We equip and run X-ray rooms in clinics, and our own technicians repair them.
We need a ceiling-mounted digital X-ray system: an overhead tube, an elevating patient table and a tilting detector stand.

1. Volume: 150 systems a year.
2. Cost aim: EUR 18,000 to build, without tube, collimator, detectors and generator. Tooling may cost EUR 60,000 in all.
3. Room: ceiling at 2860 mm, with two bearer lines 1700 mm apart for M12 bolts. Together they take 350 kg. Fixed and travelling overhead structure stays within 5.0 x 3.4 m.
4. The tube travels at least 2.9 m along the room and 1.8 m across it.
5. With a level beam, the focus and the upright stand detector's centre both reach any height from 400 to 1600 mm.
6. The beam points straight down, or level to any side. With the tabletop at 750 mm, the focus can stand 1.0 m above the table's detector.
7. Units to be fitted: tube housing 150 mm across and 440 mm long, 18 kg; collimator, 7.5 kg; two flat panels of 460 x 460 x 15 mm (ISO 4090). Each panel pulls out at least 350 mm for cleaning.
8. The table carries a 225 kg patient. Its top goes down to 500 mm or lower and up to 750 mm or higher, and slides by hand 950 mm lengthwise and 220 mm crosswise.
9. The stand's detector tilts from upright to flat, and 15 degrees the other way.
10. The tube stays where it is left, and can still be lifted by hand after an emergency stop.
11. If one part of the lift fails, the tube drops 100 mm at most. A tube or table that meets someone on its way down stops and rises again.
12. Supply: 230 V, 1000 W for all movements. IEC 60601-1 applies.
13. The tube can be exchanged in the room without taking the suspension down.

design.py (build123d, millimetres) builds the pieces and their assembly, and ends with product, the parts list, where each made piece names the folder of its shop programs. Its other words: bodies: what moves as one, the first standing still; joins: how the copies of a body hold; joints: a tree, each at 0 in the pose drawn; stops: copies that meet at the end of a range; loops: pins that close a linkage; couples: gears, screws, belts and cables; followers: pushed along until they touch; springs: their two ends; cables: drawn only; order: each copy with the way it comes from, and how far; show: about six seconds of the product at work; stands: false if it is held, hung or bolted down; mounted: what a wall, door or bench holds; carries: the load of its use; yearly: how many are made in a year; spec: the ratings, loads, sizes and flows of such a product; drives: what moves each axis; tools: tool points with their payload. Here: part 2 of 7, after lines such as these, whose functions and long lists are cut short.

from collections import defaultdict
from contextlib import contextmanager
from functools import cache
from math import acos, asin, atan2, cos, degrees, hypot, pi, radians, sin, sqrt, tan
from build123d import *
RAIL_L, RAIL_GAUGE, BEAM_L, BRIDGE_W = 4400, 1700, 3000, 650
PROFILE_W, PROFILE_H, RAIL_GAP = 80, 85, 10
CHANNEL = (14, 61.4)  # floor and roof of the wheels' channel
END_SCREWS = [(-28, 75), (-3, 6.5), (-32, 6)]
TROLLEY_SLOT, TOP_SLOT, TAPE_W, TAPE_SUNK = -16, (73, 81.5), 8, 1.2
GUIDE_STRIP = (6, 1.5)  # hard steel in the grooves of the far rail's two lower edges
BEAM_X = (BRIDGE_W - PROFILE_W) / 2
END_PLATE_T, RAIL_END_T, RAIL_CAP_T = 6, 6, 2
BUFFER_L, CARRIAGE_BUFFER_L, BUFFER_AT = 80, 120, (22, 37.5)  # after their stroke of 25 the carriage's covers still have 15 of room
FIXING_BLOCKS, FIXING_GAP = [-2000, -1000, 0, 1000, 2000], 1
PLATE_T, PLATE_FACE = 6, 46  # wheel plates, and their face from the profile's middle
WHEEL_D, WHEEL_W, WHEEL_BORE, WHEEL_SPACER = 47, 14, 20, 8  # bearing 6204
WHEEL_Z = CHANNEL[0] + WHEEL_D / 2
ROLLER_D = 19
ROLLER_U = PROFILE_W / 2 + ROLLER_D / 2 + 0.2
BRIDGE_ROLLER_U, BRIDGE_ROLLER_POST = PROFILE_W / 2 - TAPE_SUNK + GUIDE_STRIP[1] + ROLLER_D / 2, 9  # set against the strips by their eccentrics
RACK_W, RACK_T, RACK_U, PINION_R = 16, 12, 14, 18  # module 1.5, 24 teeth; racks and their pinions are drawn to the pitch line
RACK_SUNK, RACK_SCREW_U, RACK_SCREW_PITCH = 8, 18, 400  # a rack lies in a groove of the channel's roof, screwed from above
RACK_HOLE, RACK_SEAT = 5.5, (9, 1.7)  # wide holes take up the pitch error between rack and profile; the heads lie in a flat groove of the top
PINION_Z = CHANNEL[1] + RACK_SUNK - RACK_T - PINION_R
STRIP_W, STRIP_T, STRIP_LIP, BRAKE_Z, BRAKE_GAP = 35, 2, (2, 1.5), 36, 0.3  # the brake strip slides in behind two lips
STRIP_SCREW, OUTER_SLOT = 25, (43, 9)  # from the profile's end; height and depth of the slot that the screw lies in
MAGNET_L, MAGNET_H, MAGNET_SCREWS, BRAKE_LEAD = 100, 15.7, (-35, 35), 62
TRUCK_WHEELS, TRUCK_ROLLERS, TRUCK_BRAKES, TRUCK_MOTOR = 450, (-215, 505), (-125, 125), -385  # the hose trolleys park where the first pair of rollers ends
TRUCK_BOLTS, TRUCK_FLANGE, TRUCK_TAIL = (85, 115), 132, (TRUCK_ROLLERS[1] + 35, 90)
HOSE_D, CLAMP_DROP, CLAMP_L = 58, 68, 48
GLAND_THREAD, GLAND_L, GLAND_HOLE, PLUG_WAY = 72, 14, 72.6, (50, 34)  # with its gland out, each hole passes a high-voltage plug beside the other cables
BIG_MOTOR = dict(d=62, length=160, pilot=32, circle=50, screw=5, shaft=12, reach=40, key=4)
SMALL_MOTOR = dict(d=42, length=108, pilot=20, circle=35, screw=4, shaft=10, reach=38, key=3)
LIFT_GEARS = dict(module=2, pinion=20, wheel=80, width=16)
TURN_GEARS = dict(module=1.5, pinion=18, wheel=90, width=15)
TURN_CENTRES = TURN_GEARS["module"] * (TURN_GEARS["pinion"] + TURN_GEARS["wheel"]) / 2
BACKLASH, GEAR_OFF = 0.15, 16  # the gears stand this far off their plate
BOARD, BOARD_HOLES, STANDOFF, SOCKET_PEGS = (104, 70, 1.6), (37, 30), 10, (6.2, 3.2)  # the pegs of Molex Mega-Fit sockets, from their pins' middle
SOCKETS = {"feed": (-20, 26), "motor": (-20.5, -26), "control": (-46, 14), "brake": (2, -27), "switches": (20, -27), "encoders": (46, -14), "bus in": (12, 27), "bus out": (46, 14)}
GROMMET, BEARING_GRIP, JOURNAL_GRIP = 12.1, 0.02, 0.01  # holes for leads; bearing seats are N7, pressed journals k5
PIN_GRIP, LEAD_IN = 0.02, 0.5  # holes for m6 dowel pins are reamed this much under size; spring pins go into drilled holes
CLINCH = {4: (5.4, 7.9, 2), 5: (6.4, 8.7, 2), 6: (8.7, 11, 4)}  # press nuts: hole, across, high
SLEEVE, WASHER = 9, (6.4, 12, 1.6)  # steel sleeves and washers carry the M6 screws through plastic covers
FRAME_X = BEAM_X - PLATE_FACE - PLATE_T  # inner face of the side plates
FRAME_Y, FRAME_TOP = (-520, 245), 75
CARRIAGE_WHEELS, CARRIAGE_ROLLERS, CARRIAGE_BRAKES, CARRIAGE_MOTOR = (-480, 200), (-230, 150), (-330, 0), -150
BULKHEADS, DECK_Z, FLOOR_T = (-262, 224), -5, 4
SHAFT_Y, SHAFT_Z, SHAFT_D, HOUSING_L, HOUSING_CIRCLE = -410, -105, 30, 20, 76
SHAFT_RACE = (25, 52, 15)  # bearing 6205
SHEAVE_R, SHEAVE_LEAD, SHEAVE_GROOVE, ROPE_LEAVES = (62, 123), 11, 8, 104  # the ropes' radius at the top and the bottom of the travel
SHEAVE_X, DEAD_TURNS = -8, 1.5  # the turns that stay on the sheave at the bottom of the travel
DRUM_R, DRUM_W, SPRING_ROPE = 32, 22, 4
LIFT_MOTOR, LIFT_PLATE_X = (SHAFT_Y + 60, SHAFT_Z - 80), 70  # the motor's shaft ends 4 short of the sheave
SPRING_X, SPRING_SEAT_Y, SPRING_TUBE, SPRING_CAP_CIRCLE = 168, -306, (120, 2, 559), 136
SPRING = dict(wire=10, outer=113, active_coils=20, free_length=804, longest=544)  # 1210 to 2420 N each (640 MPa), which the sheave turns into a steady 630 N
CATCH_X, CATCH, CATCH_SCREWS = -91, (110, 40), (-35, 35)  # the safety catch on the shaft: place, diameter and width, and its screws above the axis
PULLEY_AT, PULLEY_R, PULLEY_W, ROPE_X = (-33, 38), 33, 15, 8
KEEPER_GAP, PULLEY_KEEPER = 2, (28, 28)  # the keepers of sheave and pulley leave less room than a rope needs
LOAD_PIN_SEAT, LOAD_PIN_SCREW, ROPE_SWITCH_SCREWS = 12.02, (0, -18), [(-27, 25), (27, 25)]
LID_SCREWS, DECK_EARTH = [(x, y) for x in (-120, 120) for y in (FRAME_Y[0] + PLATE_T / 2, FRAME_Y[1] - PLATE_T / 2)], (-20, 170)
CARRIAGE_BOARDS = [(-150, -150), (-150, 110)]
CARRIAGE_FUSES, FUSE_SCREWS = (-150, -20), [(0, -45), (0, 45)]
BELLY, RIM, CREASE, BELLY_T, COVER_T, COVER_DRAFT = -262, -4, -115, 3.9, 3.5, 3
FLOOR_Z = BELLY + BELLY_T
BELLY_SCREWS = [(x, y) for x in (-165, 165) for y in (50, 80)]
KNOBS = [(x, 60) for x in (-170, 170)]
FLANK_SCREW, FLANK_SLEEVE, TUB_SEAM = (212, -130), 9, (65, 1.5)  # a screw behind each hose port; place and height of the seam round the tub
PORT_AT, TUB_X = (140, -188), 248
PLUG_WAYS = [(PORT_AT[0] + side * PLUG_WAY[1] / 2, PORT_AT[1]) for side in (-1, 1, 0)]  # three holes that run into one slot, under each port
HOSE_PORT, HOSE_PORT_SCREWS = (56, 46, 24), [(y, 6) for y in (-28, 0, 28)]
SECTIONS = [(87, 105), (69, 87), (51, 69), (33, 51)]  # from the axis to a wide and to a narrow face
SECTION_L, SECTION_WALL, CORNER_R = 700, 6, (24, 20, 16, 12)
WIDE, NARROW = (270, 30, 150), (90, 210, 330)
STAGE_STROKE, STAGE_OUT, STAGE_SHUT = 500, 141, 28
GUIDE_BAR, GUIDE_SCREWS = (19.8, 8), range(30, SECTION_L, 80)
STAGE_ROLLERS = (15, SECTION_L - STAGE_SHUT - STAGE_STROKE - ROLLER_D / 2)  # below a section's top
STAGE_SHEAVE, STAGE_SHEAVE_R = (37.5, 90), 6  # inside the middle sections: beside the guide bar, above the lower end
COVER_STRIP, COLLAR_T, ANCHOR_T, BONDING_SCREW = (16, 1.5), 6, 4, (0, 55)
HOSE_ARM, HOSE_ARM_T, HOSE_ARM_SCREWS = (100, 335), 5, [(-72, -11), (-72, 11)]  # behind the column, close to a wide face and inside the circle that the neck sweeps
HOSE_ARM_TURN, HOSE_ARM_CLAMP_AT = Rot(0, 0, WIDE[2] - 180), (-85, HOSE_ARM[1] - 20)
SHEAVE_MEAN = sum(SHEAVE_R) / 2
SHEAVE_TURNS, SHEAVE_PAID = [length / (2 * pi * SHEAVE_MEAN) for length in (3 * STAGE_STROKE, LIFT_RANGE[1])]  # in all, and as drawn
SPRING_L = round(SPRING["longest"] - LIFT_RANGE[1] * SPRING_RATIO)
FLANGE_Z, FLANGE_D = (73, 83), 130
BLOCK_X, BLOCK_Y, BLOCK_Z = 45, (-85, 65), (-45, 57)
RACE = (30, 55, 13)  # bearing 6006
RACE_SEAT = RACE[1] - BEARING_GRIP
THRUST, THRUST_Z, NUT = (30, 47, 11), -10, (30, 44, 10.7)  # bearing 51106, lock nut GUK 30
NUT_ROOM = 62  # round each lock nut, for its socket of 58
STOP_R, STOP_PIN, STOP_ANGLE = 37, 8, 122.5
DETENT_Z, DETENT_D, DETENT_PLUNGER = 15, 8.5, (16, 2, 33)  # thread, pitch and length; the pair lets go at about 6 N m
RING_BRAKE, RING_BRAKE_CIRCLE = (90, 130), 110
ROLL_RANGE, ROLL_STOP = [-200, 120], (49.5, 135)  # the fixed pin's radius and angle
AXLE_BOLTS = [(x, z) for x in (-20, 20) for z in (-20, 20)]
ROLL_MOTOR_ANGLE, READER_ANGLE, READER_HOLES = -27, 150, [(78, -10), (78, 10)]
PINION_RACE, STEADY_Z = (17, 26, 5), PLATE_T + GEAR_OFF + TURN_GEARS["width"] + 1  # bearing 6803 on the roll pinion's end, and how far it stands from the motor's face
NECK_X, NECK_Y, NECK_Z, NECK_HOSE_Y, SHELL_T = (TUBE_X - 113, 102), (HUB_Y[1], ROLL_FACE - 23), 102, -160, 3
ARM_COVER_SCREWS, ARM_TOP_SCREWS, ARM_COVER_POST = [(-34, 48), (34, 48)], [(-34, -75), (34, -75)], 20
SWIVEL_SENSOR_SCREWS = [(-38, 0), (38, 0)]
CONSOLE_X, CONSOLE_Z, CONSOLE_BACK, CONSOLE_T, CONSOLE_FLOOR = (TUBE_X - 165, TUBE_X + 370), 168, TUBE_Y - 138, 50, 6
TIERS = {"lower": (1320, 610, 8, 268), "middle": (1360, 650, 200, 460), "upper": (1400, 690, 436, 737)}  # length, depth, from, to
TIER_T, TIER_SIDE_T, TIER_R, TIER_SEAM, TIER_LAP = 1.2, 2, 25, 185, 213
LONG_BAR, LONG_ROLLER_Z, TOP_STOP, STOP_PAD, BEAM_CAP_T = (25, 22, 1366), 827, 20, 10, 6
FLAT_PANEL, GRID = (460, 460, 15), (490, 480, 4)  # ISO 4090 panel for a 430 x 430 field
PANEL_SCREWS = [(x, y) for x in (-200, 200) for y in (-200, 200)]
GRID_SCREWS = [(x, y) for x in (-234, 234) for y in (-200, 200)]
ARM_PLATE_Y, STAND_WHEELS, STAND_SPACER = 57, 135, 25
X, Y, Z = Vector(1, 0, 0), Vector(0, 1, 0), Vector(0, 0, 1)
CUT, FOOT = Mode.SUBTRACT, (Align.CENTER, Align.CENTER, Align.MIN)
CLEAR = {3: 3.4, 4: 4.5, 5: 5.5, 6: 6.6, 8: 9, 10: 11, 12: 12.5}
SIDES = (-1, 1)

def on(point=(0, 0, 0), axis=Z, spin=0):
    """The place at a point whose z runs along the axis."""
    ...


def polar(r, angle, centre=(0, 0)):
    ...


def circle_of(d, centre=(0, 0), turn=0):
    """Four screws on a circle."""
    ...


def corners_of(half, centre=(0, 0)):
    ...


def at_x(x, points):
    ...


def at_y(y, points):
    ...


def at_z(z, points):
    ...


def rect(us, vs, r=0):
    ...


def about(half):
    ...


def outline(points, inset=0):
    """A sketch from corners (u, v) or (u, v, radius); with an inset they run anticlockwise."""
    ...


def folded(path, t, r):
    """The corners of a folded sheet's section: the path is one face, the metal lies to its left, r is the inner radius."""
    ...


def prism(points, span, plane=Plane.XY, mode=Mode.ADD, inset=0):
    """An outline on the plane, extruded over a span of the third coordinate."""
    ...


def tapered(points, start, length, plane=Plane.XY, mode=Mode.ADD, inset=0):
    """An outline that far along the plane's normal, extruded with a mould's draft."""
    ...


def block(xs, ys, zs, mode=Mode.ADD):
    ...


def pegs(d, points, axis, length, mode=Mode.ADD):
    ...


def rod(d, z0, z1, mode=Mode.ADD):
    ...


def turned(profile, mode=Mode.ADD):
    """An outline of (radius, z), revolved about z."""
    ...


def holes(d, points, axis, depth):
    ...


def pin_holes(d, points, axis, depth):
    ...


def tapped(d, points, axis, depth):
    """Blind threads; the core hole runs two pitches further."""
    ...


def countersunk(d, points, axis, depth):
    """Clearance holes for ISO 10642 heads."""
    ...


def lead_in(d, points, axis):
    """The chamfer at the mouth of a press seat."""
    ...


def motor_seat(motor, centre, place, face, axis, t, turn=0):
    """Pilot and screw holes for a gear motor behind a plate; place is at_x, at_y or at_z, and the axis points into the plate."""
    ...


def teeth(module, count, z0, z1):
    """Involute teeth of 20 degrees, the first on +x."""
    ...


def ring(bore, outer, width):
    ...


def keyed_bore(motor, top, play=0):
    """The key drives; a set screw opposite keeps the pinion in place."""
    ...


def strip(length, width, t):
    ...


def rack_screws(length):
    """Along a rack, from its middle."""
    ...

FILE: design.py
def make_glass_post():
    """Its base is bonded to the back of the console's glass, at z = 0."""
    length = CONSOLE_T - CONSOLE_FLOOR
    with BuildPart() as part:
        turned([(0, 0), (8, 0), (8, 1.5), (4, 1.5), (4, length), (0, length)])
        holes(4, [(0, 0, length)], -Z, 10)
    return part.part


def make_flat_panel():
    with BuildPart() as panel:
        prism(rect(about(FLAT_PANEL[0] / 2), about(FLAT_PANEL[1] / 2), 8), (0, FLAT_PANEL[2]))
        holes(4, at_z(0, PANEL_SCREWS), Z, 8)
    return panel.part


def make_grid():
    with BuildPart() as grid:
        Box(*GRID, align=FOOT)
        holes(CLEAR[4], at_z(0, GRID_SCREWS), Z, GRID[2])
    return grid.part


def make_exposure_chamber():
    return strip(420, 440, 8)


SUPPLY_SCREWS, CONTACTOR_SCREWS = [(0, -118), (0, 118)], [(-40, 0), (40, 0)]


def make_power_supply():
    with BuildPart() as supply:
        Box(105, 218, 63, align=FOOT)
        block(about(20), about(126), (0, 2))
        block(about(45), (95, 109), (25, 63), CUT)
        holes(56, [(0, -55, 63)], -Z, 2)
        holes(CLEAR[4], at_z(0, SUPPLY_SCREWS), Z, 2)
    return supply.part


def make_contactor():
    with BuildPart() as contactor:
        Box(64, 45, 55, align=FOOT)
        Box(36, 45, 78, align=FOOT)
        block(about(47), about(12), (0, 2))
        holes(CLEAR[4], at_z(0, CONTACTOR_SCREWS), Z, 2)
    return contactor.part


def make_fuse_block():
    """Studs for the feed at -y, five ways along each side, and a lid over the fuses."""
    with BuildPart() as fuses:
        prism(rect(about(42), about(38), 5), (0, 14))
        prism(rect(about(28), (-24, 36), 4), (14, 36))
        block(about(8), about(51), (0, 2))
        pegs(6, [(x, -31, 14) for x in (-14, 14)], Z, 12)
        holes(CLEAR[4], at_z(0, FUSE_SCREWS), Z, 2)
    return fuses.part


def make_stop_button():
    with BuildPart() as button:
        turned([(0, -34), (8, -34), (8, 0), (10, 0), (10, 5), (7, 5), (7, 13), (15, 13), (15, 22, 2), (9, 27, 6), (0, 27)])
    return button.part


def make_stop_button_nut():
    return ring(16, 21, 4)


def make_button_nut():
    return ring(22, 28, 4)


def make_pedal_switch():
    with BuildPart() as switch:
        Box(30, 18, 28, align=FOOT)
        block((15, 27), about(9), (0, 5))
        holes(CLEAR[3], [(21, 0, 0)], Z, 5)
    return switch.part


def make_handle_switch():
    with BuildPart() as switch:
        prism(rect(about(11), about(6.5), 1), (-12, 0))
        prism(rect(about(13), about(8), 2), (0, 3))
    return switch.part


def make_remote():
    """Upright, its keys toward +z."""
    with BuildPart() as remote:
        prism([(-24, -80, 8), (24, -80, 8), (36, 10, 60), (36, 80, 10), (-36, 80, 10), (-36, 10, 60)], (0, 24))
        fillet(remote.edges().group_by(Axis.Z)[-1], 4)
        pegs(11, [(x, y, 24) for x in (-18, 0, 18) for y in (-8, 10, 28, 46, 64)], Z, 1)
    return remote.part


def make_stop_pad():
    return strip(16, 13, STOP_PAD)


def make_heat_pad():
    return strip(40, 24, STANDOFF)


def make_glide_pad():
    return strip(40, 24, (TIERS["middle"][1] - TIERS["lower"][1]) / 2 - TIER_T - 0.4)


# ---- Pieces that several axes share

def wheel_axle(spacer):
    """The wheel stands on z = 0; the nut draws head, wheel and spacer against the plate."""
    seat, r = WHEEL_W + spacer - 0.5, (WHEEL_BORE + JOURNAL_GRIP) / 2
    with BuildPart() as axle:
        turned([(0, -3), (12.5, -3), (13, -2.5), (13, 0), (r, 0), (r, seat - 0.5), (r - 0.5, seat), (6, seat), (6, seat + 21), (5, seat + 22), (0, seat + 22)])
    return axle.part


def make_wheel_axle():
    return wheel_axle(WHEEL_SPACER)


def make_stand_axle():
    return wheel_axle(STAND_SPACER)


def motor_pinion(gears, motor, journal=False):
    """z = 0 is the motor's face."""
    low = PLATE_T + GEAR_OFF
    top = STEADY_Z + PLATE_T if journal else low + gears["width"]
    with BuildPart() as pinion:
        teeth(gears["module"], gears["pinion"], low, low + gears["width"])
        rod(min(motor["shaft"] + 12, gears["module"] * (gears["pinion"] - 2.5) - 0.25), 8, low)  # under the teeth's root, for the hob
        if journal:
            r, teeth_end = PINION_RACE[0] / 2, low + gears["width"]
            turned([(0, teeth_end), (r + 1, teeth_end), (r + 1, STEADY_Z), (r, STEADY_Z), (r, top - LEAD_IN), (r - LEAD_IN, top), (0, top)])
        keyed_bore(motor, top)
    return pinion.part


def pinned_gear(gears, bore, hub, length, pin):
    """Teeth from z = 0 up; the hub below them takes a cross pin."""
    with BuildPart() as gear:
        teeth(gears["module"], gears["wheel"], 0, gears["width"])
        rod(hub, -length, 0)
        rod(bore, -length, gears["width"], CUT)
        holes(pin, [(-hub, 0, -length / 2)], X, 2 * hub)
    return gear.part


def make_turn_pinion():
    return motor_pinion(TURN_GEARS, SMALL_MOTOR, journal=True)


def make_tilt_pinion():
    return motor_pinion(TURN_GEARS, BIG_MOTOR)


def make_drive_board():
    (feed_x, feed_y), (motor_x, motor_y), (across, back) = SOCKETS["feed"], SOCKETS["motor"], SOCKET_PEGS
    with BuildPart() as board:
        Box(*BOARD, align=FOOT)
        holes(3.2, at_z(0, corners_of(BOARD_HOLES)), Z, BOARD[2])
        holes(3, [p for u in about(across) for p in ((feed_x + u, feed_y + back, 0), (motor_x + back, motor_y + u, 0))], Z, BOARD[2])
    return board.part


def make_hose_clamp():
    """Along y: two shells, whose ribs two screws draw into the hose's corrugations, under a ball swivel; drawn in one piece"""
    r, half, top = HOSE_D / 2, CLAMP_L / 2, CLAMP_DROP - 20
    with BuildPart() as clamp:
        revolve(outline([(r, -half), (r + 5, -half, 2), (r + 5, half, 2), (r, half)]), Axis.Y)
        turned([(0, r + 2), (11, r + 2), (11, r + 10, 3), (7, r + 10), (7, top), (0, top)])
        holes(6, [(0, 0, top)], -Z, 13)
        for side in SIDES:
            block((side * (r + 4), side * (r + 6)), about(half), about(0.4), CUT)
            way = Vector(side * cos(radians(25)), 0, -sin(radians(25)))
            holes(7, [way * (r + 3.5)], way, 2)
            holes(2.5, [way * (r + 1.5)], way, 2)
    return clamp.part


def make_hose_gland():
    """On a wall at z = 0: two shells, whose ribs lie in the hose's corrugations and whose slit rubber insert grips the cables; drawn in one piece"""
    r, thread, flange = HOSE_D / 2, GLAND_THREAD / 2, GLAND_THREAD / 2 + 3
    ribs = [p for z in (7.5, 2.5) for p in ((r, z), (r - 1.5, z - 0.5), (r - 1.5, z - 1.5), (r, z - 2))]
    with BuildPart() as gland:
        turned([(r - 7, -GLAND_L), (thread, -GLAND_L), (thread, 0), (flange, 0), (flange, 9, 4), (r, 9), *ribs, (r, -3), (r - 7, -3)])
        for side in SIDES:
            block(about(0.3), (side * (r + 1), side * flange), (8, 9), CUT)
    return gland.part


def make_gland_nut():
    """Its two halves latch round the cables; it draws the gland's shells shut."""
    with BuildPart() as nut:
        add(ring(GLAND_THREAD, GLAND_THREAD + 10, 7))
        with PolarLocations(GLAND_THREAD / 2 + 5, 6):
            Box(3, 6, 7, align=FOOT, mode=CUT)
    return nut.part


# ---- Rails and bridge

def t_slot(middle, face, inward, opening, width, lip, depth):
    """Corners of a T-slot, as (along the face, across it)."""
    steps = [(-opening, 0), (-opening, lip), (-width, lip), (-width, depth), (width, depth), (width, lip), (opening, lip), (opening, 0)]
    return [(middle + a / 2, face + inward * b) for a, b in steps]


def profile(length):
    """Along x, its channel toward +y, its underside on z = 0."""
    w, h, (floor, roof), (lip, lip_t) = PROFILE_W / 2, PROFILE_H, CHANNEL, STRIP_LIP
    low, high, slot = BRAKE_Z - STRIP_W / 2 - 0.2, BRAKE_Z + STRIP_W / 2 + 0.2, STRIP_T + 0.2
    near, far = (RACK_U + side * (RACK_W / 2 + 0.15) for side in SIDES)
    inner, outer = (RACK_SCREW_U + side * RACK_SEAT[0] / 2 for side in SIDES)
    seat = [(outer, h), (outer, h - RACK_SEAT[1]), (inner, h - RACK_SEAT[1]), (inner, h)]
    channel = [(slot + lip_t, floor), (slot + lip_t, low + lip), (slot, low + lip), (slot, low), (0, low), (0, high), (slot, high), (slot, high - lip), (slot + lip_t, high - lip), (slot + lip_t, roof),
               (near, roof), (near, roof + RACK_SUNK), (far, roof + RACK_SUNK), (far, roof)]
    section = [(-w, 0, 1), *t_slot(TROLLEY_SLOT, 0, 1, 6, 12, 2.5, 7.5), (30, 0), (30, 1.5), (33, 1.5), (33, 0), (w, 0, 1), (w, floor - TAPE_W), (w - TAPE_SUNK, floor - TAPE_W), (w - TAPE_SUNK, floor), *channel, (w, roof),
               (w, 72), (w - 1.5, 72), (w - 1.5, 75), (w, 75), (w, h, 1), *seat, *t_slot(0, h, -1, 17, 26, h - TOP_SLOT[1], h - TOP_SLOT[0])[::-1], (-w, h, 1),
               *[(u, v) for v, u in t_slot(OUTER_SLOT[0], -w, 1, 9, 16, 3, OUTER_SLOT[1])[::-1]], (-w, floor), (TAPE_SUNK - w, floor), (TAPE_SUNK - w, floor - TAPE_W), (-w, floor - TAPE_W)]
    hollows = [[(-36, 12.5, 2), (-4, 12.5, 2), (-4, 68, 2), (-36, 68, 2), (-36, 55, 2), (-27, 55, 2), (-27, 31, 2), (-36, 31, 2)], rect((4, 36), (5, 9.5), 1.5), rect((25.5, 35), (66, 81), 2)]
    with BuildPart() as part:
        prism(section, about(length / 2), Plane.YZ)
        for hollow in hollows:
            prism(hollow, about(length / 2), Plane.YZ, CUT)
        for end in SIDES:
            tapped(5, at_x(end * length / 2, END_SCREWS), -end * X, 14)
        holes(RACK_HOLE, [(x, RACK_SCREW_U, h) for x in rack_screws(length - 20)], -Z, h - roof)
        holes(CLEAR[4], [(STRIP_SCREW - length / 2, OUTER_SLOT[1] - w, OUTER_SLOT[0])], Y, w - OUTER_SLOT[1])
    return part.part


def make_ceiling_rail():
    return profile(RAIL_L)


def make_bridge_beam():
    return profile(BEAM_L)


def brake_strip(length):
    """For a profile of that length. One screw takes the brakes' pull; the other end is free to grow."""
    with BuildPart() as part:
        block(about(length / 2 - 10), (0, STRIP_T), (BRAKE_Z - STRIP_W / 2, BRAKE_Z + STRIP_W / 2))
        holes(4, [(STRIP_SCREW - length / 2, 0, OUTER_SLOT[0])], Y, STRIP_T)
    return part.part


def make_rail_brake_strip():
    return brake_strip(RAIL_L)


def make_beam_brake_strip():
    return brake_strip(BEAM_L)


def make_guide_strip():
    return strip(RAIL_L - 20, *GUIDE_STRIP)


def make_fixing_block():
    """A T-nut for two M12 ceiling bolts. Its neck ends under the rail's top, so that the bolts clamp the slot's lips to the ceiling"""
    with BuildPart() as nut:
        block(about(48), about(12.5), (0, 8))
        block(about(48), about(8.25), (8, 8 + PROFILE_H - TOP_SLOT[1] - FIXING_GAP))
        holes(12, [(-30, 0, 0), (30, 0, 0)], Z, 12)
    return nut.part


def make_truck_nut():
    half = (TRUCK_BOLTS[1] - TRUCK_BOLTS[0]) / 2
    with BuildPart() as nut:
        block(about(half + 18), about(12.5), (0, 8))
        holes(8, [(-half, 0, 0), (half, 0, 0)], Z, 8)
    return nut.part


def rail_end(side):
    """Closes the end of a rail at x = 0, and carries its buffer."""
    with BuildPart() as end:
        prism(rect(about(PROFILE_W / 2), (0, PROFILE_H), 1), (0, side * RAIL_END_T), Plane.YZ)
        countersunk(5, at_x(side * RAIL_END_T, END_SCREWS), -side * X, RAIL_END_T)
        holes(6, at_x(0, [BUFFER_AT]), side * X, RAIL_END_T)
    return end.part


def make_left_rail_end():
    return rail_end(-1)


def make_right_rail_end():
    return rail_end(1)


def make_rail_cap():
    with BuildPart() as cap:
        prism(rect(about(PROFILE_W / 2), about(PROFILE_H / 2), 1), (0, RAIL_CAP_T))
    return cap.part


END_PLATE_SCREWS = [(side * (BEAM_X - u), v) for side in SIDES for u, v in END_SCREWS]
BONDING_BOLT, TAG_SCREW = (0, 70), (-22, 62)
SLOT_STOPS = [(side * (BRIDGE_W / 2 - OUTER_SLOT[1] + 3), OUTER_SLOT[0]) for side in SIDES]  # their tips keep the studs in the beams' outer slots
END_PLATE_BUFFERS = [(side * (BEAM_X - BUFFER_AT[0]), BUFFER_AT[1]) for side in SIDES]


def make_bridge_end_plate():
    with BuildPart() as plate:
        prism(rect(about(BRIDGE_W / 2), (-1, PROFILE_H + 1), 2), (0, END_PLATE_T), Plane.XZ)
        holes(CLEAR[5], at_y(0, END_PLATE_SCREWS), Y, END_PLATE_T)
        holes(6, at_y(0, END_PLATE_BUFFERS), Y, END_PLATE_T)
        holes(8, at_y(0, [BONDING_BOLT]), Y, END_PLATE_T)
        holes(5, at_y(0, SLOT_STOPS), Y, END_PLATE_T)
        holes(4, at_y(0, [TAG_SCREW]), Y, END_PLATE_T)
    return plate.part


TRUCK_BOARD, TRUCK_WINDOW = (0, 45), PLATE_FACE + PLATE_T + 14
TRUCK_LEADS = [(x + side * BRAKE_LEAD, BRAKE_Z) for side, x in zip(SIDES, TRUCK_BRAKES)]
GUARD_POSTS, GUARD_POST = [(x, 16) for x in (-62, 62)], 70

def make_truck():
    """In the frame of its rail: the web carries the wheels, the flange lies on both beams and runs on as a tail to the second pair of guide rollers."""
    low, back, half, (tail, narrow) = -RAIL_GAP, PLATE_FACE + PLATE_T, BRIDGE_W / 2, TRUCK_TAIL
    with BuildPart() as truck:
        prism(folded([(PLATE_FACE, 82), (PLATE_FACE, low), (TRUCK_FLANGE, low)], PLATE_T, 8), (-half, tail), Plane.YZ)
        prism([(half, TRUCK_FLANGE), (half + TRUCK_FLANGE - narrow, narrow), (tail, narrow), (tail, TRUCK_FLANGE)], (low, 0), mode=CUT)
        prism([(-half, 8), (-TRUCK_WHEELS - 28, 8, 12), (-TRUCK_WHEELS - 28, 82, 20), (-half, 82)], (PLATE_FACE, back), Plane.XZ)
        for side, x in zip(SIDES, TRUCK_ROLLERS):
            block((x - 20, x + 20), (PLATE_FACE - 1, TRUCK_WINDOW), (low, 20), CUT)  # window for a guide roller
            holes(CLEAR[8], [(side * BEAM_X, y, low) for y in TRUCK_BOLTS], Z, PLATE_T)
            holes(CLEAR[12], [(side * TRUCK_WHEELS, PLATE_FACE, WHEEL_Z)], Y, PLATE_T)
        motor_seat(BIG_MOTOR, (-TRUCK_MOTOR, PINION_Z), at_y, PLATE_FACE, Y, PLATE_T)
        holes(3, at_y(PLATE_FACE, corners_of(BOARD_HOLES, TRUCK_BOARD)), Y, PLATE_T)
        holes(5, at_y(PLATE_FACE, GUARD_POSTS), Y, PLATE_T)
        holes(CLEAR[5], [(x + dx, PLATE_FACE, BRAKE_Z) for x in TRUCK_BRAKES for dx in MAGNET_SCREWS], Y, PLATE_T)
        holes(GROMMET, at_y(PLATE_FACE, TRUCK_LEADS), Y, PLATE_T)  # the brakes' leads
    return truck.part


def make_board_guard():
    """Over the truck's board, from the web at y = 0; the leads leave by its ends"""
    with BuildPart() as guard:
        prism(folded([(GUARD_POST, 82), (GUARD_POST, 7), (0.5, 7)], 1.5, 2), about(72), Plane.YZ)
        holes(CLEAR[5], at_y(GUARD_POST, GUARD_POSTS), Y, 1.5)
    return guard.part


def make_roller_lug():
    """Welded into a window of the far truck; it reaches under the rail and carries a roller on each side of it"""
    with BuildPart() as lug:
        prism([(-19.8, -BRIDGE_ROLLER_U - 11, 6), (19.8, -BRIDGE_ROLLER_U - 11, 6), (19.8, TRUCK_WINDOW), (-19.8, TRUCK_WINDOW)], (-PLATE_T, 0))
        countersunk(6, [(0, y, -PLATE_T) for y in about(BRIDGE_ROLLER_U)], Z, PLATE_T)
    return lug.part


# ---- Carriage frame and balancer

SCALE_READER, DECK_WAYS = (-75, CHANNEL[0] - TAPE_W / 2), [(-70, -215), (-80, 170)]
READER_SCREWS = [(SCALE_READER[0] + d, SCALE_READER[1]) for d in (-12, 12)]


def carriage_side(side):
    """Stands on the inner face of the frame at x = 0."""
    (y0, y1), out, ear, low = FRAME_Y, side * X, FLANK_SCREW[0], FLANK_SCREW[1] - 14
    with BuildPart() as plate:
        prism([(y0, -70, 10), (SHAFT_Y - 50, -150, 20), (SHAFT_Y + 50, -150, 20), (SHAFT_Y + 110, -100, 20), (ear - 45, -100, 20), (ear - 10, low, 10), (y1, low, 10),
               (y1, FRAME_TOP, 3), (y0, FRAME_TOP, 3)], (0, side * PLATE_T), Plane.YZ)
        holes(6, at_x(0, [FLANK_SCREW]), out, PLATE_T)
        for y in CARRIAGE_ROLLERS:
            prism(rect((y - 14.2, y + 14.2), (DECK_Z - 0.2, 21)), (0, side * PLATE_T), Plane.YZ, CUT)
        holes(CLEAR[12], at_x(0, [(y, WHEEL_Z) for y in CARRIAGE_WHEELS]), out, PLATE_T)
        countersunk(6, at_x(side * PLATE_T, circle_of(HOUSING_CIRCLE, (SHAFT_Y, SHAFT_Z))), -out, PLATE_T)
        if side > 0:
            holes(CLEAR[5], [(0, y + dy, BRAKE_Z) for y in CARRIAGE_BRAKES for dy in MAGNET_SCREWS], X, PLATE_T)
            holes(GROMMET, [(0, y + BRAKE_LEAD, BRAKE_Z) for y in CARRIAGE_BRAKES], X, PLATE_T)  # the brakes' leads
            motor_seat(BIG_MOTOR, (CARRIAGE_MOTOR, PINION_Z), at_x, PLATE_T, -X, PLATE_T)
            holes(CLEAR[3], at_x(0, READER_SCREWS), X, PLATE_T)
            holes(7, at_x(0, [SCALE_READER]), X, PLATE_T)  # its lead
    return plate.part


def make_carriage_left_side():
    return carriage_side(-1)


def make_carriage_right_side():
    return carriage_side(1)


LOOP_R = PULLEY_R - 1.5 + SPRING_ROPE / 2


SPRING_CAP_SCREWS = [p for x in about(SPRING_X) for p in circle_of(SPRING_CAP_CIRCLE, (x, SHAFT_Z))]
CATCH_BOLTS = [(CATCH_X, SHAFT_Z + z) for z in CATCH_SCREWS]


def bulkhead(screw, spots):
    """Both spring tubes pass through it; spots: holes of the screw's size."""
    low = FLOOR_Z + FLOOR_T
    with BuildPart() as plate:
        prism([(-200, low), (200, low), (FRAME_X, -150), (FRAME_X, DECK_Z), (-FRAME_X, DECK_Z), (-FRAME_X, -150)], (0, PLATE_T), Plane.XZ)
        prism(rect(about(55), (-215, -50), 20), (0, PLATE_T), Plane.XZ, CUT)
        holes(SPRING_TUBE[0] + 0.4, [(x, 0, SHAFT_Z) for x in about(SPRING_X)], Y, PLATE_T)
        holes(screw, at_y(0, spots), Y, PLATE_T)
    return plate.part


def make_front_bulkhead():
    return bulkhead(CLEAR[8], CATCH_BOLTS)


def make_rear_bulkhead():
    return bulkhead(8, SPRING_CAP_SCREWS)


def section_corners(k, grow=0):
    """The outline of telescope section k, anticlockwise."""
    wide, narrow = (a + grow for a in SECTIONS[k])
    along = (narrow - wide / 2) / sin(radians(60))
    return [(*polar(side * along, angle + 90, polar(wide, angle)), max(CORNER_R[k] + grow, 1)) for angle in WIDE for side in SIDES]


def section_screws(k):
    return [polar(SECTIONS[k][1] - 7, angle) for angle in NARROW]


LIFT_BUFFER, ROPE_HOLE = (0, 22), 2.5


def make_carriage_deck():
    edge = []
    for y in CARRIAGE_ROLLERS:  # tongues through the side plates carry the guide rollers
        edge += [(FRAME_X, y - 14), (FRAME_X + 11, y - 14, 2), (FRAME_X + 11, y + 14, 2), (FRAME_X, y + 14)]
    edge = [(FRAME_X, BULKHEADS[0]), *edge, (FRAME_X, BULKHEADS[1] + PLATE_T)]
    with BuildPart() as deck:
        prism(edge + [(-p[0], *p[1:]) for p in edge[::-1]], (0, PLATE_T))
        prism(rect(about(7.5), (-12, 8), 4), (0, PLATE_T), mode=CUT)  # the ropes
        prism(rect(about(25), (BULKHEADS[0] - 10, BULKHEADS[0] + 30), 8), (0, PLATE_T), mode=CUT)
        holes(ROPE_HOLE, at_z(0, [stage_leg(1, 1)]), Z, PLATE_T)
        holes(6, [(side * (BEAM_X - ROLLER_U), y, 0) for side in SIDES for y in CARRIAGE_ROLLERS], Z, PLATE_T)
        holes(CLEAR[6], at_z(0, section_screws(0)), Z, PLATE_T)
        holes(6, at_z(0, [LIFT_BUFFER, DECK_EARTH]), Z, PLATE_T)
        holes(4, at_z(0, ROPE_SWITCH_SCREWS), Z, PLATE_T)
        holes(3, at_z(0, [p for c in CARRIAGE_BOARDS for p in corners_of(BOARD_HOLES, c)]), Z, PLATE_T)
        holes(4, [(CARRIAGE_FUSES[0] + x, CARRIAGE_FUSES[1] + y, 0) for x, y in FUSE_SCREWS], Z, PLATE_T)
        holes(40, at_z(0, DECK_WAYS), Z, PLATE_T)  # cable ways
    return deck.part


def make_carriage_floor():
    with BuildPart() as floor:
        prism(rect(about(200), (BULKHEADS[0] - 8, BULKHEADS[1] + PLATE_T), 5), (0, FLOOR_T))
        prism(section_corners(0, 0.4), (0, FLOOR_T), mode=CUT)
        holes(CLINCH[6][0], at_z(0, BELLY_SCREWS), Z, FLOOR_T)
    return floor.part


def make_carriage_cross_bar():
    with BuildPart() as bar:
        block(about(FRAME_X), (0, PLATE_T), (40, FRAME_TOP))
        holes(6, at_y(0, KNOBS), Y, PLATE_T)
        tapped(3, [(x, PLATE_T / 2, FRAME_TOP) for x, _ in LID_SCREWS[::2]], -Z, 8)
    return bar.part


def make_carriage_lid():
    """Guards gears and ropes, and keeps dust off the boards."""
    with BuildPart() as lid:
        prism(rect(about(FRAME_X + PLATE_T), FRAME_Y, 3), (0, 1.5))
        holes(CLEAR[3], at_z(0, LID_SCREWS), Z, 1.5)
    return lid.part


def make_lift_motor_plate():
    y, z = LIFT_MOTOR
    with BuildPart() as plate:
        prism([(y - 38, z - 38, 15), (BULKHEADS[0], z - 38), (BULKHEADS[0], -85), (y - 20, -85, 10), (y - 38, z + 25, 15)], (0, PLATE_T), Plane.YZ)
        motor_seat(BIG_MOTOR, LIFT_MOTOR, at_x, 0, X, PLATE_T)
    return plate.part


def make_spring_tube():
    return ring(SPRING_TUBE[0] - 2 * SPRING_TUBE[1], SPRING_TUBE[0], SPRING_TUBE[2])


def make_spring_seat():
    """Closes the front of a spring tube. The rope's terminal is screwed into it, and its other leg runs through to the drum."""
    with BuildPart() as seat:
        rod(SPRING_TUBE[0], 0, PLATE_T)
        holes(10, [(0, LOOP_R, 0)], Z, PLATE_T)
        holes(18, [(0, -LOOP_R, 0)], Z, PLATE_T)
    return seat.part


def make_balance_spring():
    """Oil-tempered silicon-chromium wire, EN 10270-2 VDSiCr."""
    return ring(SPRING["outer"] - 2 * SPRING["wire"], SPRING["outer"], SPRING_L)


PLUNGER_T, PLUNGER_NOSE, PLUNGER_PIN = 14, 28, -12
PLUNGER_SLOT = rect(about(PULLEY_W / 2 + 0.3), about(PULLEY_R + 6), 5.1)


def plunger_blank():
    r, nose = SPRING_TUBE[0] / 2 - SPRING_TUBE[1] - 0.5, SPRING["outer"] / 2 - SPRING["wire"] - 0.5
    with BuildPart() as blank:
        turned([(0, -PLUNGER_NOSE), (nose - 1, -PLUNGER_NOSE), (nose, 1 - PLUNGER_NOSE), (nose, 0), (r, 0), (r, PLUNGER_T - 1), (r - 1, PLUNGER_T), (0, PLUNGER_T)])
    return blank.part


def make_spring_plunger():
    """The spring bears on z = 0; the rope runs round a pulley in the slot."""
    with BuildPart() as plunger:
        add(plunger_blank())
        prism(PLUNGER_SLOT, (-PLUNGER_NOSE, PLUNGER_T), mode=CUT)
        pin_holes(12, [(-50, 0, PLUNGER_PIN)], X, 100)
    return plunger.part


def make_spring_cap():
    """Keeps plunger and spring in their tube if the rope breaks. On four long studs it also jacks the spring in, before the rope is hooked on."""
    with BuildPart() as cap:
        prism(rect(*[about(SPRING_TUBE[0] / 2)] * 2, 10), (0, PLATE_T))
        prism(rect(about(PULLEY_W / 2 + 2), about(PULLEY_R + 6), 5), (0, PLATE_T), mode=CUT)
        holes(CLEAR[8], at_z(0, circle_of(SPRING_CAP_CIRCLE)), Z, PLATE_T)
    return cap.part


CATCH_FOOT, CATCH_PIN = BULKHEADS[0] - SHAFT_Y, -CATCH[1] / 2 - 8


def make_safety_catch():
    """Round the balancer's shaft, with its foot on the front bulkhead; its pawls fly out if the head falls, at 0.4 to 0.8 m/s."""
    r, half = CATCH[0] / 2, CATCH[1] / 2
    with BuildPart() as case:
        rod(2 * r, -half, half)
        prism(rect((0, CATCH_FOOT), about(45)), about(12))
        prism(rect((r + 10, CATCH_FOOT - 20), about(33), 8), about(12), mode=CUT)
        rod(50.1, -half, half, CUT)
        rod(80.1, -6.05, 6.05, CUT)
        holes(8, [(CATCH_FOOT, y, 0) for y in CATCH_SCREWS], -X, 16)
    return case.part


def make_safety_catch_hub():
    """Disc springs squeeze the pawls' carrier between friction linings."""
    half = CATCH[1] / 2
    with BuildPart() as hub:
        rod(50, CATCH_PIN - 8, half + 12)
        rod(80, -6, 6)
        rod(80, half + 1, half + 7)
        rod(SHAFT_D, CATCH_PIN - 8, half + 12, CUT)
        holes(8, [(-30, 0, CATCH_PIN)], X, 60)
    return hub.part


DRUM_PIN = -DRUM_W / 2 - 12


def make_spring_drum():
    """Takes 2.6 working and two dead turns; the rope's swaged end lies behind the hole in the flange."""
    core, half, rim = DRUM_R - SPRING_ROPE / 2, DRUM_W / 2, DRUM_R + 7
    with BuildPart() as drum:
        turned([(SHAFT_D / 2, DRUM_PIN - 8), (25, DRUM_PIN - 8), (25, -half - 4), (rim, -half - 4), (rim, -half), (core, -half), (core, half), (rim, half), (rim, half + 4), (SHAFT_D / 2, half + 4)])
        holes(8, [(-30, 0, DRUM_PIN)], X, 60)
        holes(4.5, [(0, DRUM_R + 1, half + 4)], -Z, 4)
    return drum.part


SHEAVE_FACES, SHEAVE_RIM = (-21, 40), SHEAVE_R[1] + 5
LIFT_GEAR_X, SHEAVE_HUB = LIFT_PLATE_X - GEAR_OFF, 26
SHEAVE_PINS = [SHEAVE_FACES[0] - z for z in (7, 19)]  # at right angles; each can hold the sheave alone
SHEAVE_FLARE = (SHEAVE_R[1] - SHEAVE_R[0]) / SHEAVE_TURNS / SHEAVE_LEAD
ROPE_ENDS = [SHEAVE_TURNS + DEAD_TURNS + more for more in (0, 0.07)]  # main and safety rope each have an anchor of their own


def make_balancer_shaft():
    """Along z; sheave, gear, safety catch and both drums are pinned to it."""
    r, shoulder, journal = SHAFT_D / 2 - 0.02, FRAME_X - HOUSING_L, (SHAFT_RACE[0] + JOURNAL_GRIP) / 2
    half = [(r, shoulder - 0.5), (r - 0.5, shoulder), (journal, shoulder), (journal, shoulder + 14.5), (12, shoulder + 15), (0, shoulder + 15)]
    with BuildPart() as shaft:
        turned([(a, -z) for a, z in half[::-1]] + half)
        holes(8, [(-20, 0, z) for z in (LIFT_GEAR_X + 10, SHEAVE_X + SHEAVE_PINS[0], CATCH_X + CATCH_PIN, *about(SPRING_X + DRUM_PIN))], X, 40)
        holes(8, [(0, -20, SHEAVE_X + SHEAVE_PINS[1])], Y, 40)
    return shaft.part


def make_bearing_housing():
    """Its flange stands on z = 0; the seat is for a bearing 6205."""
    r, wide = (SHAFT_RACE[1] - BEARING_GRIP) / 2, SHAFT_RACE[2]
    with BuildPart() as housing:
        turned([(22, 0), (45, 0), (45, 10), (32, 10), (32, HOUSING_L), (r + 0.5, HOUSING_L), (r, HOUSING_L - 0.5), (r, HOUSING_L - wide), (22, HOUSING_L - wide)])
        holes(6, at_z(0, circle_of(HOUSING_CIRCLE)), Z, 10)
    return housing.part


def ramp(turns, ease=0.1):
    """Level before 0 and rising evenly after it, with a round start."""
    return max(turns, 0) + max(ease - abs(turns), 0) ** 2 / (4 * ease)


def spiral(turns):
    """The middle of the two ropes, that many turns from the top of the travel: radius, angle and z. The dead turns are level; past them the groove runs out."""
    rising = turns - ramp(turns - SHEAVE_TURNS) + ramp(turns - ROPE_ENDS[1] - 0.05)
    return SHEAVE_R[0] + SHEAVE_FLARE * SHEAVE_LEAD * rising, ROPE_LEAVES + 360 * (turns - SHEAVE_PAID), SHEAVE_LEAD * (turns - SHEAVE_TURNS / 2)


SHEAVE_LIP = SHEAVE_MEAN + SHEAVE_FLARE * SHEAVE_GROOVE / 2 + 4.5  # the cone's radius at z = 0


def sheave_blank():
    (front, back), lip = SHEAVE_FACES, SHEAVE_LIP
    with BuildPart() as blank:
        turned([(SHAFT_D / 2, front - SHEAVE_HUB), (25, front - SHEAVE_HUB), (25, front), (lip + SHEAVE_FLARE * front, front), (SHEAVE_RIM, (SHEAVE_RIM - lip) / SHEAVE_FLARE), (SHEAVE_RIM, back), (SHAFT_D / 2, back)])
    return blank.part


def groove_section(turns):
    r, angle, z = spiral(turns)
    return Rot(0, 0, angle) * (Plane.XZ * outline(rect((r - 1.5, r + 26), (z - SHEAVE_GROOVE / 2, z + SHEAVE_GROOVE / 2))))


def make_sheave():
    """A cone with a spiral groove for main and safety rope: their radius grows as the springs are wound."""
    with BuildPart() as sheave:
        add(sheave_blank())
        for half in range(-2, 10):
            loft([groove_section(half / 2 + k / 32 - 0.1) for k in range(17)], mode=CUT)
        for r, angle, z in map(spiral, ROPE_ENDS):  # a drilled pocket for each rope's swaged end
            with Locations(Pos(*polar(r - 22, angle), z - 1)):
                Cylinder(7, SHEAVE_FACES[1] - z + 1, align=FOOT, mode=CUT)
                Cone(7, 0, 4.2, align=FOOT, rotation=(180, 0, 0), mode=CUT)
            holes(7, [(*polar(r, angle), z)], -outward(angle), 22)
        holes(8, [(-30, 0, SHEAVE_PINS[0])], X, 60)
        holes(8, [(0, -30, SHEAVE_PINS[1])], Y, 60)
    return sheave.part


def make_rope_keeper():
    """Welded across the front bulkhead's window; its edge follows the sheave's cone and keeps slack ropes in their groove."""
    cone = lambda r: (SHEAVE_X + (r - SHEAVE_LIP - KEEPER_GAP * hypot(1, SHEAVE_FLARE)) / SHEAVE_FLARE, SHAFT_Y + r)
    tip, throat, wall, half = cone(SHEAVE_R[0]), cone(SHEAVE_RIM + KEEPER_GAP), BULKHEADS[0], 64
    with BuildPart() as keeper:
        prism([(-half, wall), (-half, throat[1], 6), (tip[0] - 12, tip[1], 3), (*tip, 2), throat, (half, throat[1], 6), (half, wall)], about(PLATE_T / 2))
    return keeper.part


def make_lift_gear():
    return pinned_gear(LIFT_GEARS, SHAFT_D, 50, 20, 8)


def make_lift_pinion():
    return motor_pinion(LIFT_GEARS, BIG_MOTOR)


def make_pulley_lug():
    """Carries the load pin, and a spring pin across the pulley's rim that keeps the ropes on it."""
    foot, (y, z) = DECK_Z + PLATE_T - PULLEY_AT[1], PULLEY_KEEPER
    with BuildPart() as lug:
        prism([(-26, foot), (26, foot), (y + 8, z + 7, 6), (y - 12, z + 7, 6), (-14, 14, 10)], (0, PLATE_T), Plane.YZ)
        holes(LOAD_PIN_SEAT, [(0, 0, 0)], X, PLATE_T)
        holes(4, at_x(0, [LOAD_PIN_SCREW]), X, PLATE_T)
        holes(6, at_x(0, [PULLEY_KEEPER]), X, PLATE_T)
    return lug.part


LUG_FACE = PULLEY_W / 2 + 0.3 + PLATE_T


def make_load_pin():
    """The rope pulley's axle, which weighs what hangs on the ropes; a screw through its flag locks it."""
    with BuildPart() as pin:
        turned([(0, -15), (5.5, -15), (6, -14), (6, LUG_FACE), (8, LUG_FACE), (8, LUG_FACE + 22), (0, LUG_FACE + 22)])
        prism(rect(about(9), (LOAD_PIN_SCREW[1] - 6, 9), 4), (LUG_FACE, LUG_FACE + 5))
        holes(CLEAR[4], at_z(LUG_FACE, [LOAD_PIN_SCREW]), Z, 5)
    return pin.part


def make_rope_switch():
    """On the deck; a sprung roller bears on each rope, and opens its contact when that rope is slack or broken."""
    with BuildPart() as switch:
        prism(rect(about(20), (14, 36), 2), (0, 22))
        prism(rect(about(33), (19, 31), 3), (0, 3))
        for side in SIDES:
            pegs(8, [(side * 0.3, 5.5, 13)], side * X, 4)
            block((side * 4.3, side * 5.8), (3.5, 14), (11, 15))
        holes(CLEAR[4], at_z(0, ROPE_SWITCH_SCREWS), Z, 3)
    return switch.part


def make_rope_pulley():
    """For two ropes of 3 mm side by side, or one of 4 mm."""
    with BuildPart() as pulley:
        add(ring(14, 2 * PULLEY_R + 4, PULLEY_W))
        turned(rect((PULLEY_R - 1.5, 40), (PULLEY_W / 2 - 3.5, PULLEY_W / 2 + 3.5)), CUT)
    return pulley.part


# ---- Carriage covers

def drafted(half, z, top=20, low=-300):
    """The front view of a drafted body that is 2 x half wide at the height z."""
    slope = tan(radians(COVER_DRAFT))
    return [(-half - slope * (low - z), low), (half + slope * (low - z), low), (half + slope * (top - z), top), (-half - slope * (top - z), top)]


def lobe(side_view, front_view, r, wall):
    """One body of the carriage cover: its side view within its front view, with the edges of its cheeks rounded."""
    with BuildPart() as body:
        prism(side_view, about(400), Plane.YZ, inset=wall)
        prism(front_view, about(700), Plane.XZ, Mode.INTERSECT, wall)
        cheeks = [f for f in body.faces().filter_by(GeomType.PLANE) if abs(f.normal_at().X) > 0.9]
        fillet([e for f in cheeks for e in f.edges() if e.center().Z < 10], r - wall)
    return body.part


def creases(body):
    """The sharp hollow edges of a solid."""
    normals = defaultdict(list)
    for face in body.faces():
        for edge in face.edges():
            normals[edge].append(face.normal_at(edge @ 0.5))
    return [edge for edge, (a, *b) in normals.items() if b and a.dot(b[0]) < 0.99 and body.is_inside(edge @ 0.5 + (a - b[0]).normalized() * 0.2)]


@cache
def carriage_body(wall=0):
    """Tub, nose, brow, wings, boss and seam as one solid, which rises past the rim; with a wall, the room inside."""
    tub = [(-480, BELLY), (270, BELLY, 42), (285, 20), (-495, 20)]
    nose = [(-538, BELLY - 12, 105), (-345, BELLY - 12, 45), (-195, CREASE + 10, 30), (-185, 20), (-554, 20)]
    brow = [(-500, -160), (-400, -160), (-390, 20), (-582, 20), (-577, -85, 90)]
    with BuildPart() as wings:
        prism([(-322, CREASE, 85), (322, CREASE, 85), (329, 20), (-329, 20)], about(600), Plane.XZ, inset=wall)
        prism([(-525, -300), (175, -300), (192, 20), (-542, 20)], about(400), Plane.YZ, Mode.INTERSECT, wall)
        ends = [f for f in wings.faces().filter_by(GeomType.PLANE) if abs(f.normal_at().Y) > 0.9]
        fillet([e for f in ends for e in f.edges() if e.center().Z < 10], 12 - wall)
    with BuildPart() as boss:
        turned([(0, BELLY - 12 + wall), (76 - 0.4 * wall, BELLY - 12 + wall, 16 - wall), (108 - 1.4 * wall, BELLY + 20), (0, BELLY + 20)])
    (y, high), foot, crest = TUB_SEAM, 10 - wall / 6, 2 - wall / 6
    section = [(*corner, r) for corner, r in zip(drafted(TUB_X, CREASE, CREASE + 20, BELLY), (16, 16, 0, 0))]
    with BuildPart() as body:
        add(lobe(tub, drafted(TUB_X, CREASE), 16, wall))
        add(lobe(nose, drafted(TUB_X + 6, CREASE), 14, wall))
        add(lobe(brow, drafted(TUB_X - 2, CREASE), 12, wall))
        add(wings.part)
        with Locations((0, -185, 0)):
            add(boss.part)
        fillet(creases(body.part), 4 + wall)
        loft([Plane.XZ.offset(dy - y) * outline(section, wall - out) for dy, out in ((-foot, -1), (-crest, high), (crest, high), (foot, -1))], ruled=True)
    return body.part


def port_place(side):
    """On the tub's drafted side, looking out."""
    return on((side * (TUB_X + (PORT_AT[1] - CREASE) * tan(radians(COVER_DRAFT))), *PORT_AT), (side, 0, -tan(radians(COVER_DRAFT))))


def make_carriage_cover():
    with BuildPart() as cover:
        add(carriage_body())
        add(carriage_body(BELLY_T), mode=CUT)
        block(about(400), about(700), (RIM, 40), CUT)
        prism(section_corners(0, 3), (BELLY - 20, BELLY + 10), mode=CUT)
        holes(SLEEVE, at_z(BELLY, BELLY_SCREWS), Z, BELLY_T)
        for side in SIDES:
            holes(PLUG_WAY[0], at_x(side * TUB_X, PLUG_WAYS), -side * X, 14)
            holes(SLEEVE, at_x(side * TUB_X, [FLANK_SCREW]), -side * X, 14)
    return cover.part


@cache
def end_panel_body(wall=0):
    """The carriage's end between the beams, bulging toward -y from the cross bar at y = 0."""
    side_view = [(-60, -40), (12, -40), (12, 100), (-COVER_T, 100), (-COVER_T, 44, 8), (-57, 14, 30)]
    with BuildPart() as body:
        prism(side_view, about(300), Plane.YZ, inset=wall)
        prism([(-235, -70), (235, -70), (239, 20), (-239, 20)], about(120), mode=Mode.INTERSECT, inset=wall)
        cheeks = [f for f in body.faces().filter_by(GeomType.PLANE) if abs(f.normal_at().X) > 0.9]
        fillet([e for f in cheeks for e in f.edges() if e.center().Y < 4 and -30 < e.center().Z < 90], 7 - wall)
    return body.part


def make_end_panel():
    with BuildPart() as panel:
        add(end_panel_body())
        add(end_panel_body(COVER_T), mode=CUT)
        block(about(300), (-100, 0), (RIM + 1, FRAME_TOP + 3), Mode.INTERSECT)
        holes(CLEAR[6], at_y(0, KNOBS), -Y, COVER_T)
    return panel.part


def hose_port_body(wall=0):
    with BuildPart() as body:
        tapered(rect(*map(about, HOSE_PORT[:2]), 8), 0, HOSE_PORT[2] - wall, inset=wall)
        fillet(body.edges().group_by(Axis.Z)[-1], 4.5 - wall)
    return body.part


def hose_port_moulding():
    """Stands on z = 0; the hose ends in a gland in its top."""
    with BuildPart() as port:
        add(hose_port_body())
        add(hose_port_body(SHELL_T), mode=CUT)
        rod(GLAND_HOLE, 0, HOSE_PORT[2], CUT)
    return port.part


def make_hose_port():
    with BuildPart() as port:
        add(hose_port_moulding())
        for side in SIDES:
            holes(CLEAR[3], at_x(side * HOSE_PORT[0], HOSE_PORT_SCREWS), -side * X, SHELL_T + 1)
    return port.part


def make_port_block():
    """Bonded to the carriage cover inside a hose port, for its screws"""
    x = HOSE_PORT[0] - SHELL_T - 0.2
    with BuildPart() as part:
        block((x - 8, x), about(35), (0, 12))
        holes(3, at_x(x, HOSE_PORT_SCREWS), -X, 8)
    return part.part


# ---- Telescope

def face_place(k, angle, along=0, z=0, out=0):
    """A point on a wide face of section k."""
    return *polar(along, angle + 90, polar(SECTIONS[k][0] + out, angle)), z


def outward(angle):
    return Vector(*polar(1, angle))


def stage_leg(k, side):
    """Where a leg of the loop that carries section k stands: 1 goes up to the section round it, -1 to the one inside."""
    return face_place(k, WIDE[1], STAGE_SHEAVE[0] + side * STAGE_SHEAVE_R, out=-SECTION_WALL - 6)[:2]


ROLLER_OFFSET = (GUIDE_BAR[0] + ROLLER_D) / 2  # one roller of each pair is eccentric, and is set to leave no play


def telescope_section(k):
    """From its lower end up: guide bars inside the first three, rollers outside the last three."""
    narrow = SECTIONS[k][1]
    with BuildPart() as section:
        prism(section_corners(k), (0, SECTION_L))
        prism(section_corners(k, -SECTION_WALL), (0, SECTION_L), mode=CUT)
        with PolarLocations(narrow - 9, 3, NARROW[0]):  # ribs for the end screws
            Box(10, 14, SECTION_L, align=FOOT)
        tapped(6, at_z(0, section_screws(k)), Z, 20)
        tapped(6, at_z(SECTION_L, section_screws(k)[:1 if k in (1, 2) else 3]), -Z, 20)
        if k < 3:
            with PolarLocations(SECTIONS[k][0], 3, WIDE[0]):  # the guide bars' screws lie under a strip in this groove
                Box(2 * COVER_STRIP[1], COVER_STRIP[0] + 0.4, SECTION_L, align=FOOT, mode=CUT)
        for angle in WIDE:
            if k < 3:
                countersunk(5, [face_place(k, angle, 0, z, -COVER_STRIP[1]) for z in GUIDE_SCREWS], -outward(angle), SECTION_WALL)
                keys = [SECTION_L - n * STAGE_SHUT - z for n in range(1, 4 - k) for z in STAGE_ROLLERS]  # with the telescope shut, a key reaches every eccentric through these
                holes(CLEAR[5], [face_place(k, angle, ROLLER_OFFSET, z) for z in keys], -outward(angle), SECTION_WALL + 0.5)
            if k:
                holes(6, [face_place(k, angle, side * ROLLER_OFFSET, SECTION_L - z) for side in SIDES for z in STAGE_ROLLERS], -outward(angle), SECTION_WALL + 0.5)
        if k in (1, 2):
            holes(4, [face_place(k, WIDE[1], *STAGE_SHEAVE)], -outward(WIDE[1]), SECTION_WALL + 0.5)
        if k == 3:
            countersunk(4, [face_place(k, WIDE[2], *BONDING_SCREW)], -outward(WIDE[2]), 0.1)
            holes(4, [face_place(k, WIDE[2], *BONDING_SCREW)], -outward(WIDE[2]), SECTION_WALL + 0.5)
    return section.part


def make_first_section():
    return telescope_section(0)


def make_second_section():
    return telescope_section(1)


def make_third_section():
    return telescope_section(2)


def make_fourth_section():
    return telescope_section(3)


def make_guide_bar():
    with BuildPart() as bar:
        block(about(GUIDE_BAR[0] / 2), (0, GUIDE_BAR[1]), (0, SECTION_L))
        holes(5, [(0, 0, z) for z in GUIDE_SCREWS], Y, GUIDE_BAR[1])
    return bar.part


def make_screw_cover_strip():
    with BuildPart() as part:
        block(about(COVER_STRIP[0] / 2), (0, COVER_STRIP[1]), (0, SECTION_L))
    return part.part


def collar(k):
    """Closes the lower end of section k, and stops the next one's rollers."""
    with BuildPart() as part:
        prism(section_corners(k, 2), (-COLLAR_T, 0))
        if k == 2:
            prism(rect((HOSE_ARM_SCREWS[0][0] - 9, -40), about(20), 6), (-COLLAR_T, 0), Plane(HOSE_ARM_TURN))
            holes(6, [(HOSE_ARM_TURN * Pos(p)).position for p in HOSE_ARM_SCREWS], -Z, COLLAR_T)
        prism(section_corners(k + 1, 1), (-COLLAR_T, 0), mode=CUT)
        holes(CLEAR[6], at_z(0, section_screws(k)), -Z, COLLAR_T)
    return part.part


def make_first_collar():
    return collar(0)


def make_second_collar():
    return collar(1)


def make_third_collar():
    return collar(2)


def rope_tab(k, leg, half):
    """From the screw on top of section k to a leg of a loop, whose swaged end lies on it."""
    screw = section_screws(k)[0]
    way = Vector(leg) - Vector(screw)
    shape = [(-half, -half, half - 1), (half, -half), (way.length + 4, -4, 3), (way.length + 4, 4, 3), (half, half), (-half, half, half - 1)]
    extrude(Plane((*screw, 0), way, Z) * outline(shape), ANCHOR_T, dir=Z)
    holes(CLEAR[6], at_z(0, [screw]), Z, ANCHOR_T)
    holes(ROPE_HOLE, at_z(0, [leg]), Z, ANCHOR_T)


def make_second_rope_tab():
    with BuildPart() as tab:
        rope_tab(1, stage_leg(2, 1), 7)
    return tab.part

def make_third_rope_tab():
    with BuildPart() as tab:
        rope_tab(2, stage_leg(1, -1), 9)
        holes(4.5, at_z(0, [stage_leg(2, 1)]), Z, ANCHOR_T)  # the other loop passes
    return tab.part


def make_rope_anchor():
    with BuildPart() as anchor:
        prism(section_corners(3), (0, ANCHOR_T))
        rope_tab(3, stage_leg(2, -1), 7)
        holes(CLEAR[6], at_z(0, section_screws(3)[1:]), Z, ANCHOR_T)
        holes(6, [(side * ROPE_X, 0, 0) for side in SIDES], Z, ANCHOR_T)
    return anchor.part


def make_hose_arm():
    """Under the third collar and up beside the telescope; above the head's reach a flag holds the clamp out to the side."""
    (reach, rise), t, flag = HOSE_ARM, HOSE_ARM_T, HOSE_ARM_CLAMP_AT[0] - 15
    with BuildPart() as arm:
        prism(folded([(-reach, rise), (-reach, -t), (HOSE_ARM_SCREWS[0][0] + 10, -t)], t, 6), about(25), Plane.XZ)
        holes(CLEAR[6], at_z(0, HOSE_ARM_SCREWS), -Z, t)
        prism([(-25, rise), (flag, rise, 10), (flag, rise - 35, 10), (-25, rise - 80)], (-reach, t - reach), Plane.YZ)
        holes(CLEAR[6], at_x(-reach, [HOSE_ARM_CLAMP_AT]), X, t)
    return arm.part


# ---- Swivel, roll and head

SWIVEL_BEARINGS = (BLOCK_Z[1] - RACE[2], THRUST_Z - THRUST[2] - RACE[2])  # their undersides
SPINDLE_END, ARM_BOARD = SWIVEL_BEARINGS[1] - 12, (0, 6)


def make_swivel_spindle():
    """Its flange is the brake's disc, its stem has four detents, and the lock nut sits on an M30 x 1.5 thread."""
    r, end = RACE[0] / 2, SPINDLE_END
    with BuildPart() as spindle:
        turned([(0, end), (r - 1, end), (r, end + 1), (r, BLOCK_Z[1]), (19, BLOCK_Z[1]), (19, FLANGE_Z[0]), (FLANGE_D / 2, FLANGE_Z[0]), (FLANGE_D / 2, FLANGE_Z[1] - 1), (FLANGE_D / 2 - 1, FLANGE_Z[1]), (0, FLANGE_Z[1])])
        countersunk(6, at_z(FLANGE_Z[0], section_screws(3)), Z, 10)
        for angle in range(0, 360, 90):
            holes(DETENT_D, [(*polar(r, angle), DETENT_Z)], -outward(angle), 3)
        pin_holes(STOP_PIN, at_z(FLANGE_Z[0], [polar(STOP_R, STOP_ANGLE)]), Z, 10)
    return spindle.part


def make_arm_block():
    low, top = BLOCK_Z
    with BuildPart() as arm:
        block(about(BLOCK_X), BLOCK_Y, BLOCK_Z)
        rod(40, low, top, CUT)
        rod(RACE_SEAT, SWIVEL_BEARINGS[0], top, CUT)
        rod(RACE_SEAT, low, SWIVEL_BEARINGS[1] + RACE[2] + 1, CUT)
        rod(THRUST[1] + 0.2, low, THRUST_Z, CUT)
        rod(NUT_ROOM, low, SWIVEL_BEARINGS[1], CUT)
        lead_in(RACE_SEAT, [(0, 0, top)], -Z)
        lead_in(RACE_SEAT, [(0, 0, SWIVEL_BEARINGS[1])], Z)
        tapped(8, at_y(BLOCK_Y[0], AXLE_BOLTS), Y, 16)
        tapped(4, at_z(top, circle_of(RING_BRAKE_CIRCLE)), -Z, 10)
        holes(DETENT_PLUNGER[0], [(-BLOCK_X, 0, DETENT_Z)], X, 2 * BLOCK_X)
        pin_holes(STOP_PIN, [(0, -STOP_R, top)], -Z, 21)
        pin_holes(STOP_PIN, at_y(BLOCK_Y[0], [polar(*ROLL_STOP)]), Y, 25)
        tapped(5, at_z(low, ARM_COVER_SCREWS), Z, 12)
        tapped(5, at_z(top, ARM_TOP_SCREWS), -Z, 8)
        tapped(4, at_z(low, SWIVEL_SENSOR_SCREWS), Z, 10)
        tapped(3, at_y(BLOCK_Y[1], corners_of(BOARD_HOLES, ARM_BOARD)), -Y, 7)
    return arm.part


ROLL_MOTOR = polar(TURN_CENTRES, ROLL_MOTOR_ANGLE)
ROLL_PIN = polar(ROLL_STOP[0], ROLL_STOP[1] - sum(ROLL_RANGE) / 2 - 180)  # in the gear: meets the fixed pin 11 degrees past each end of the range
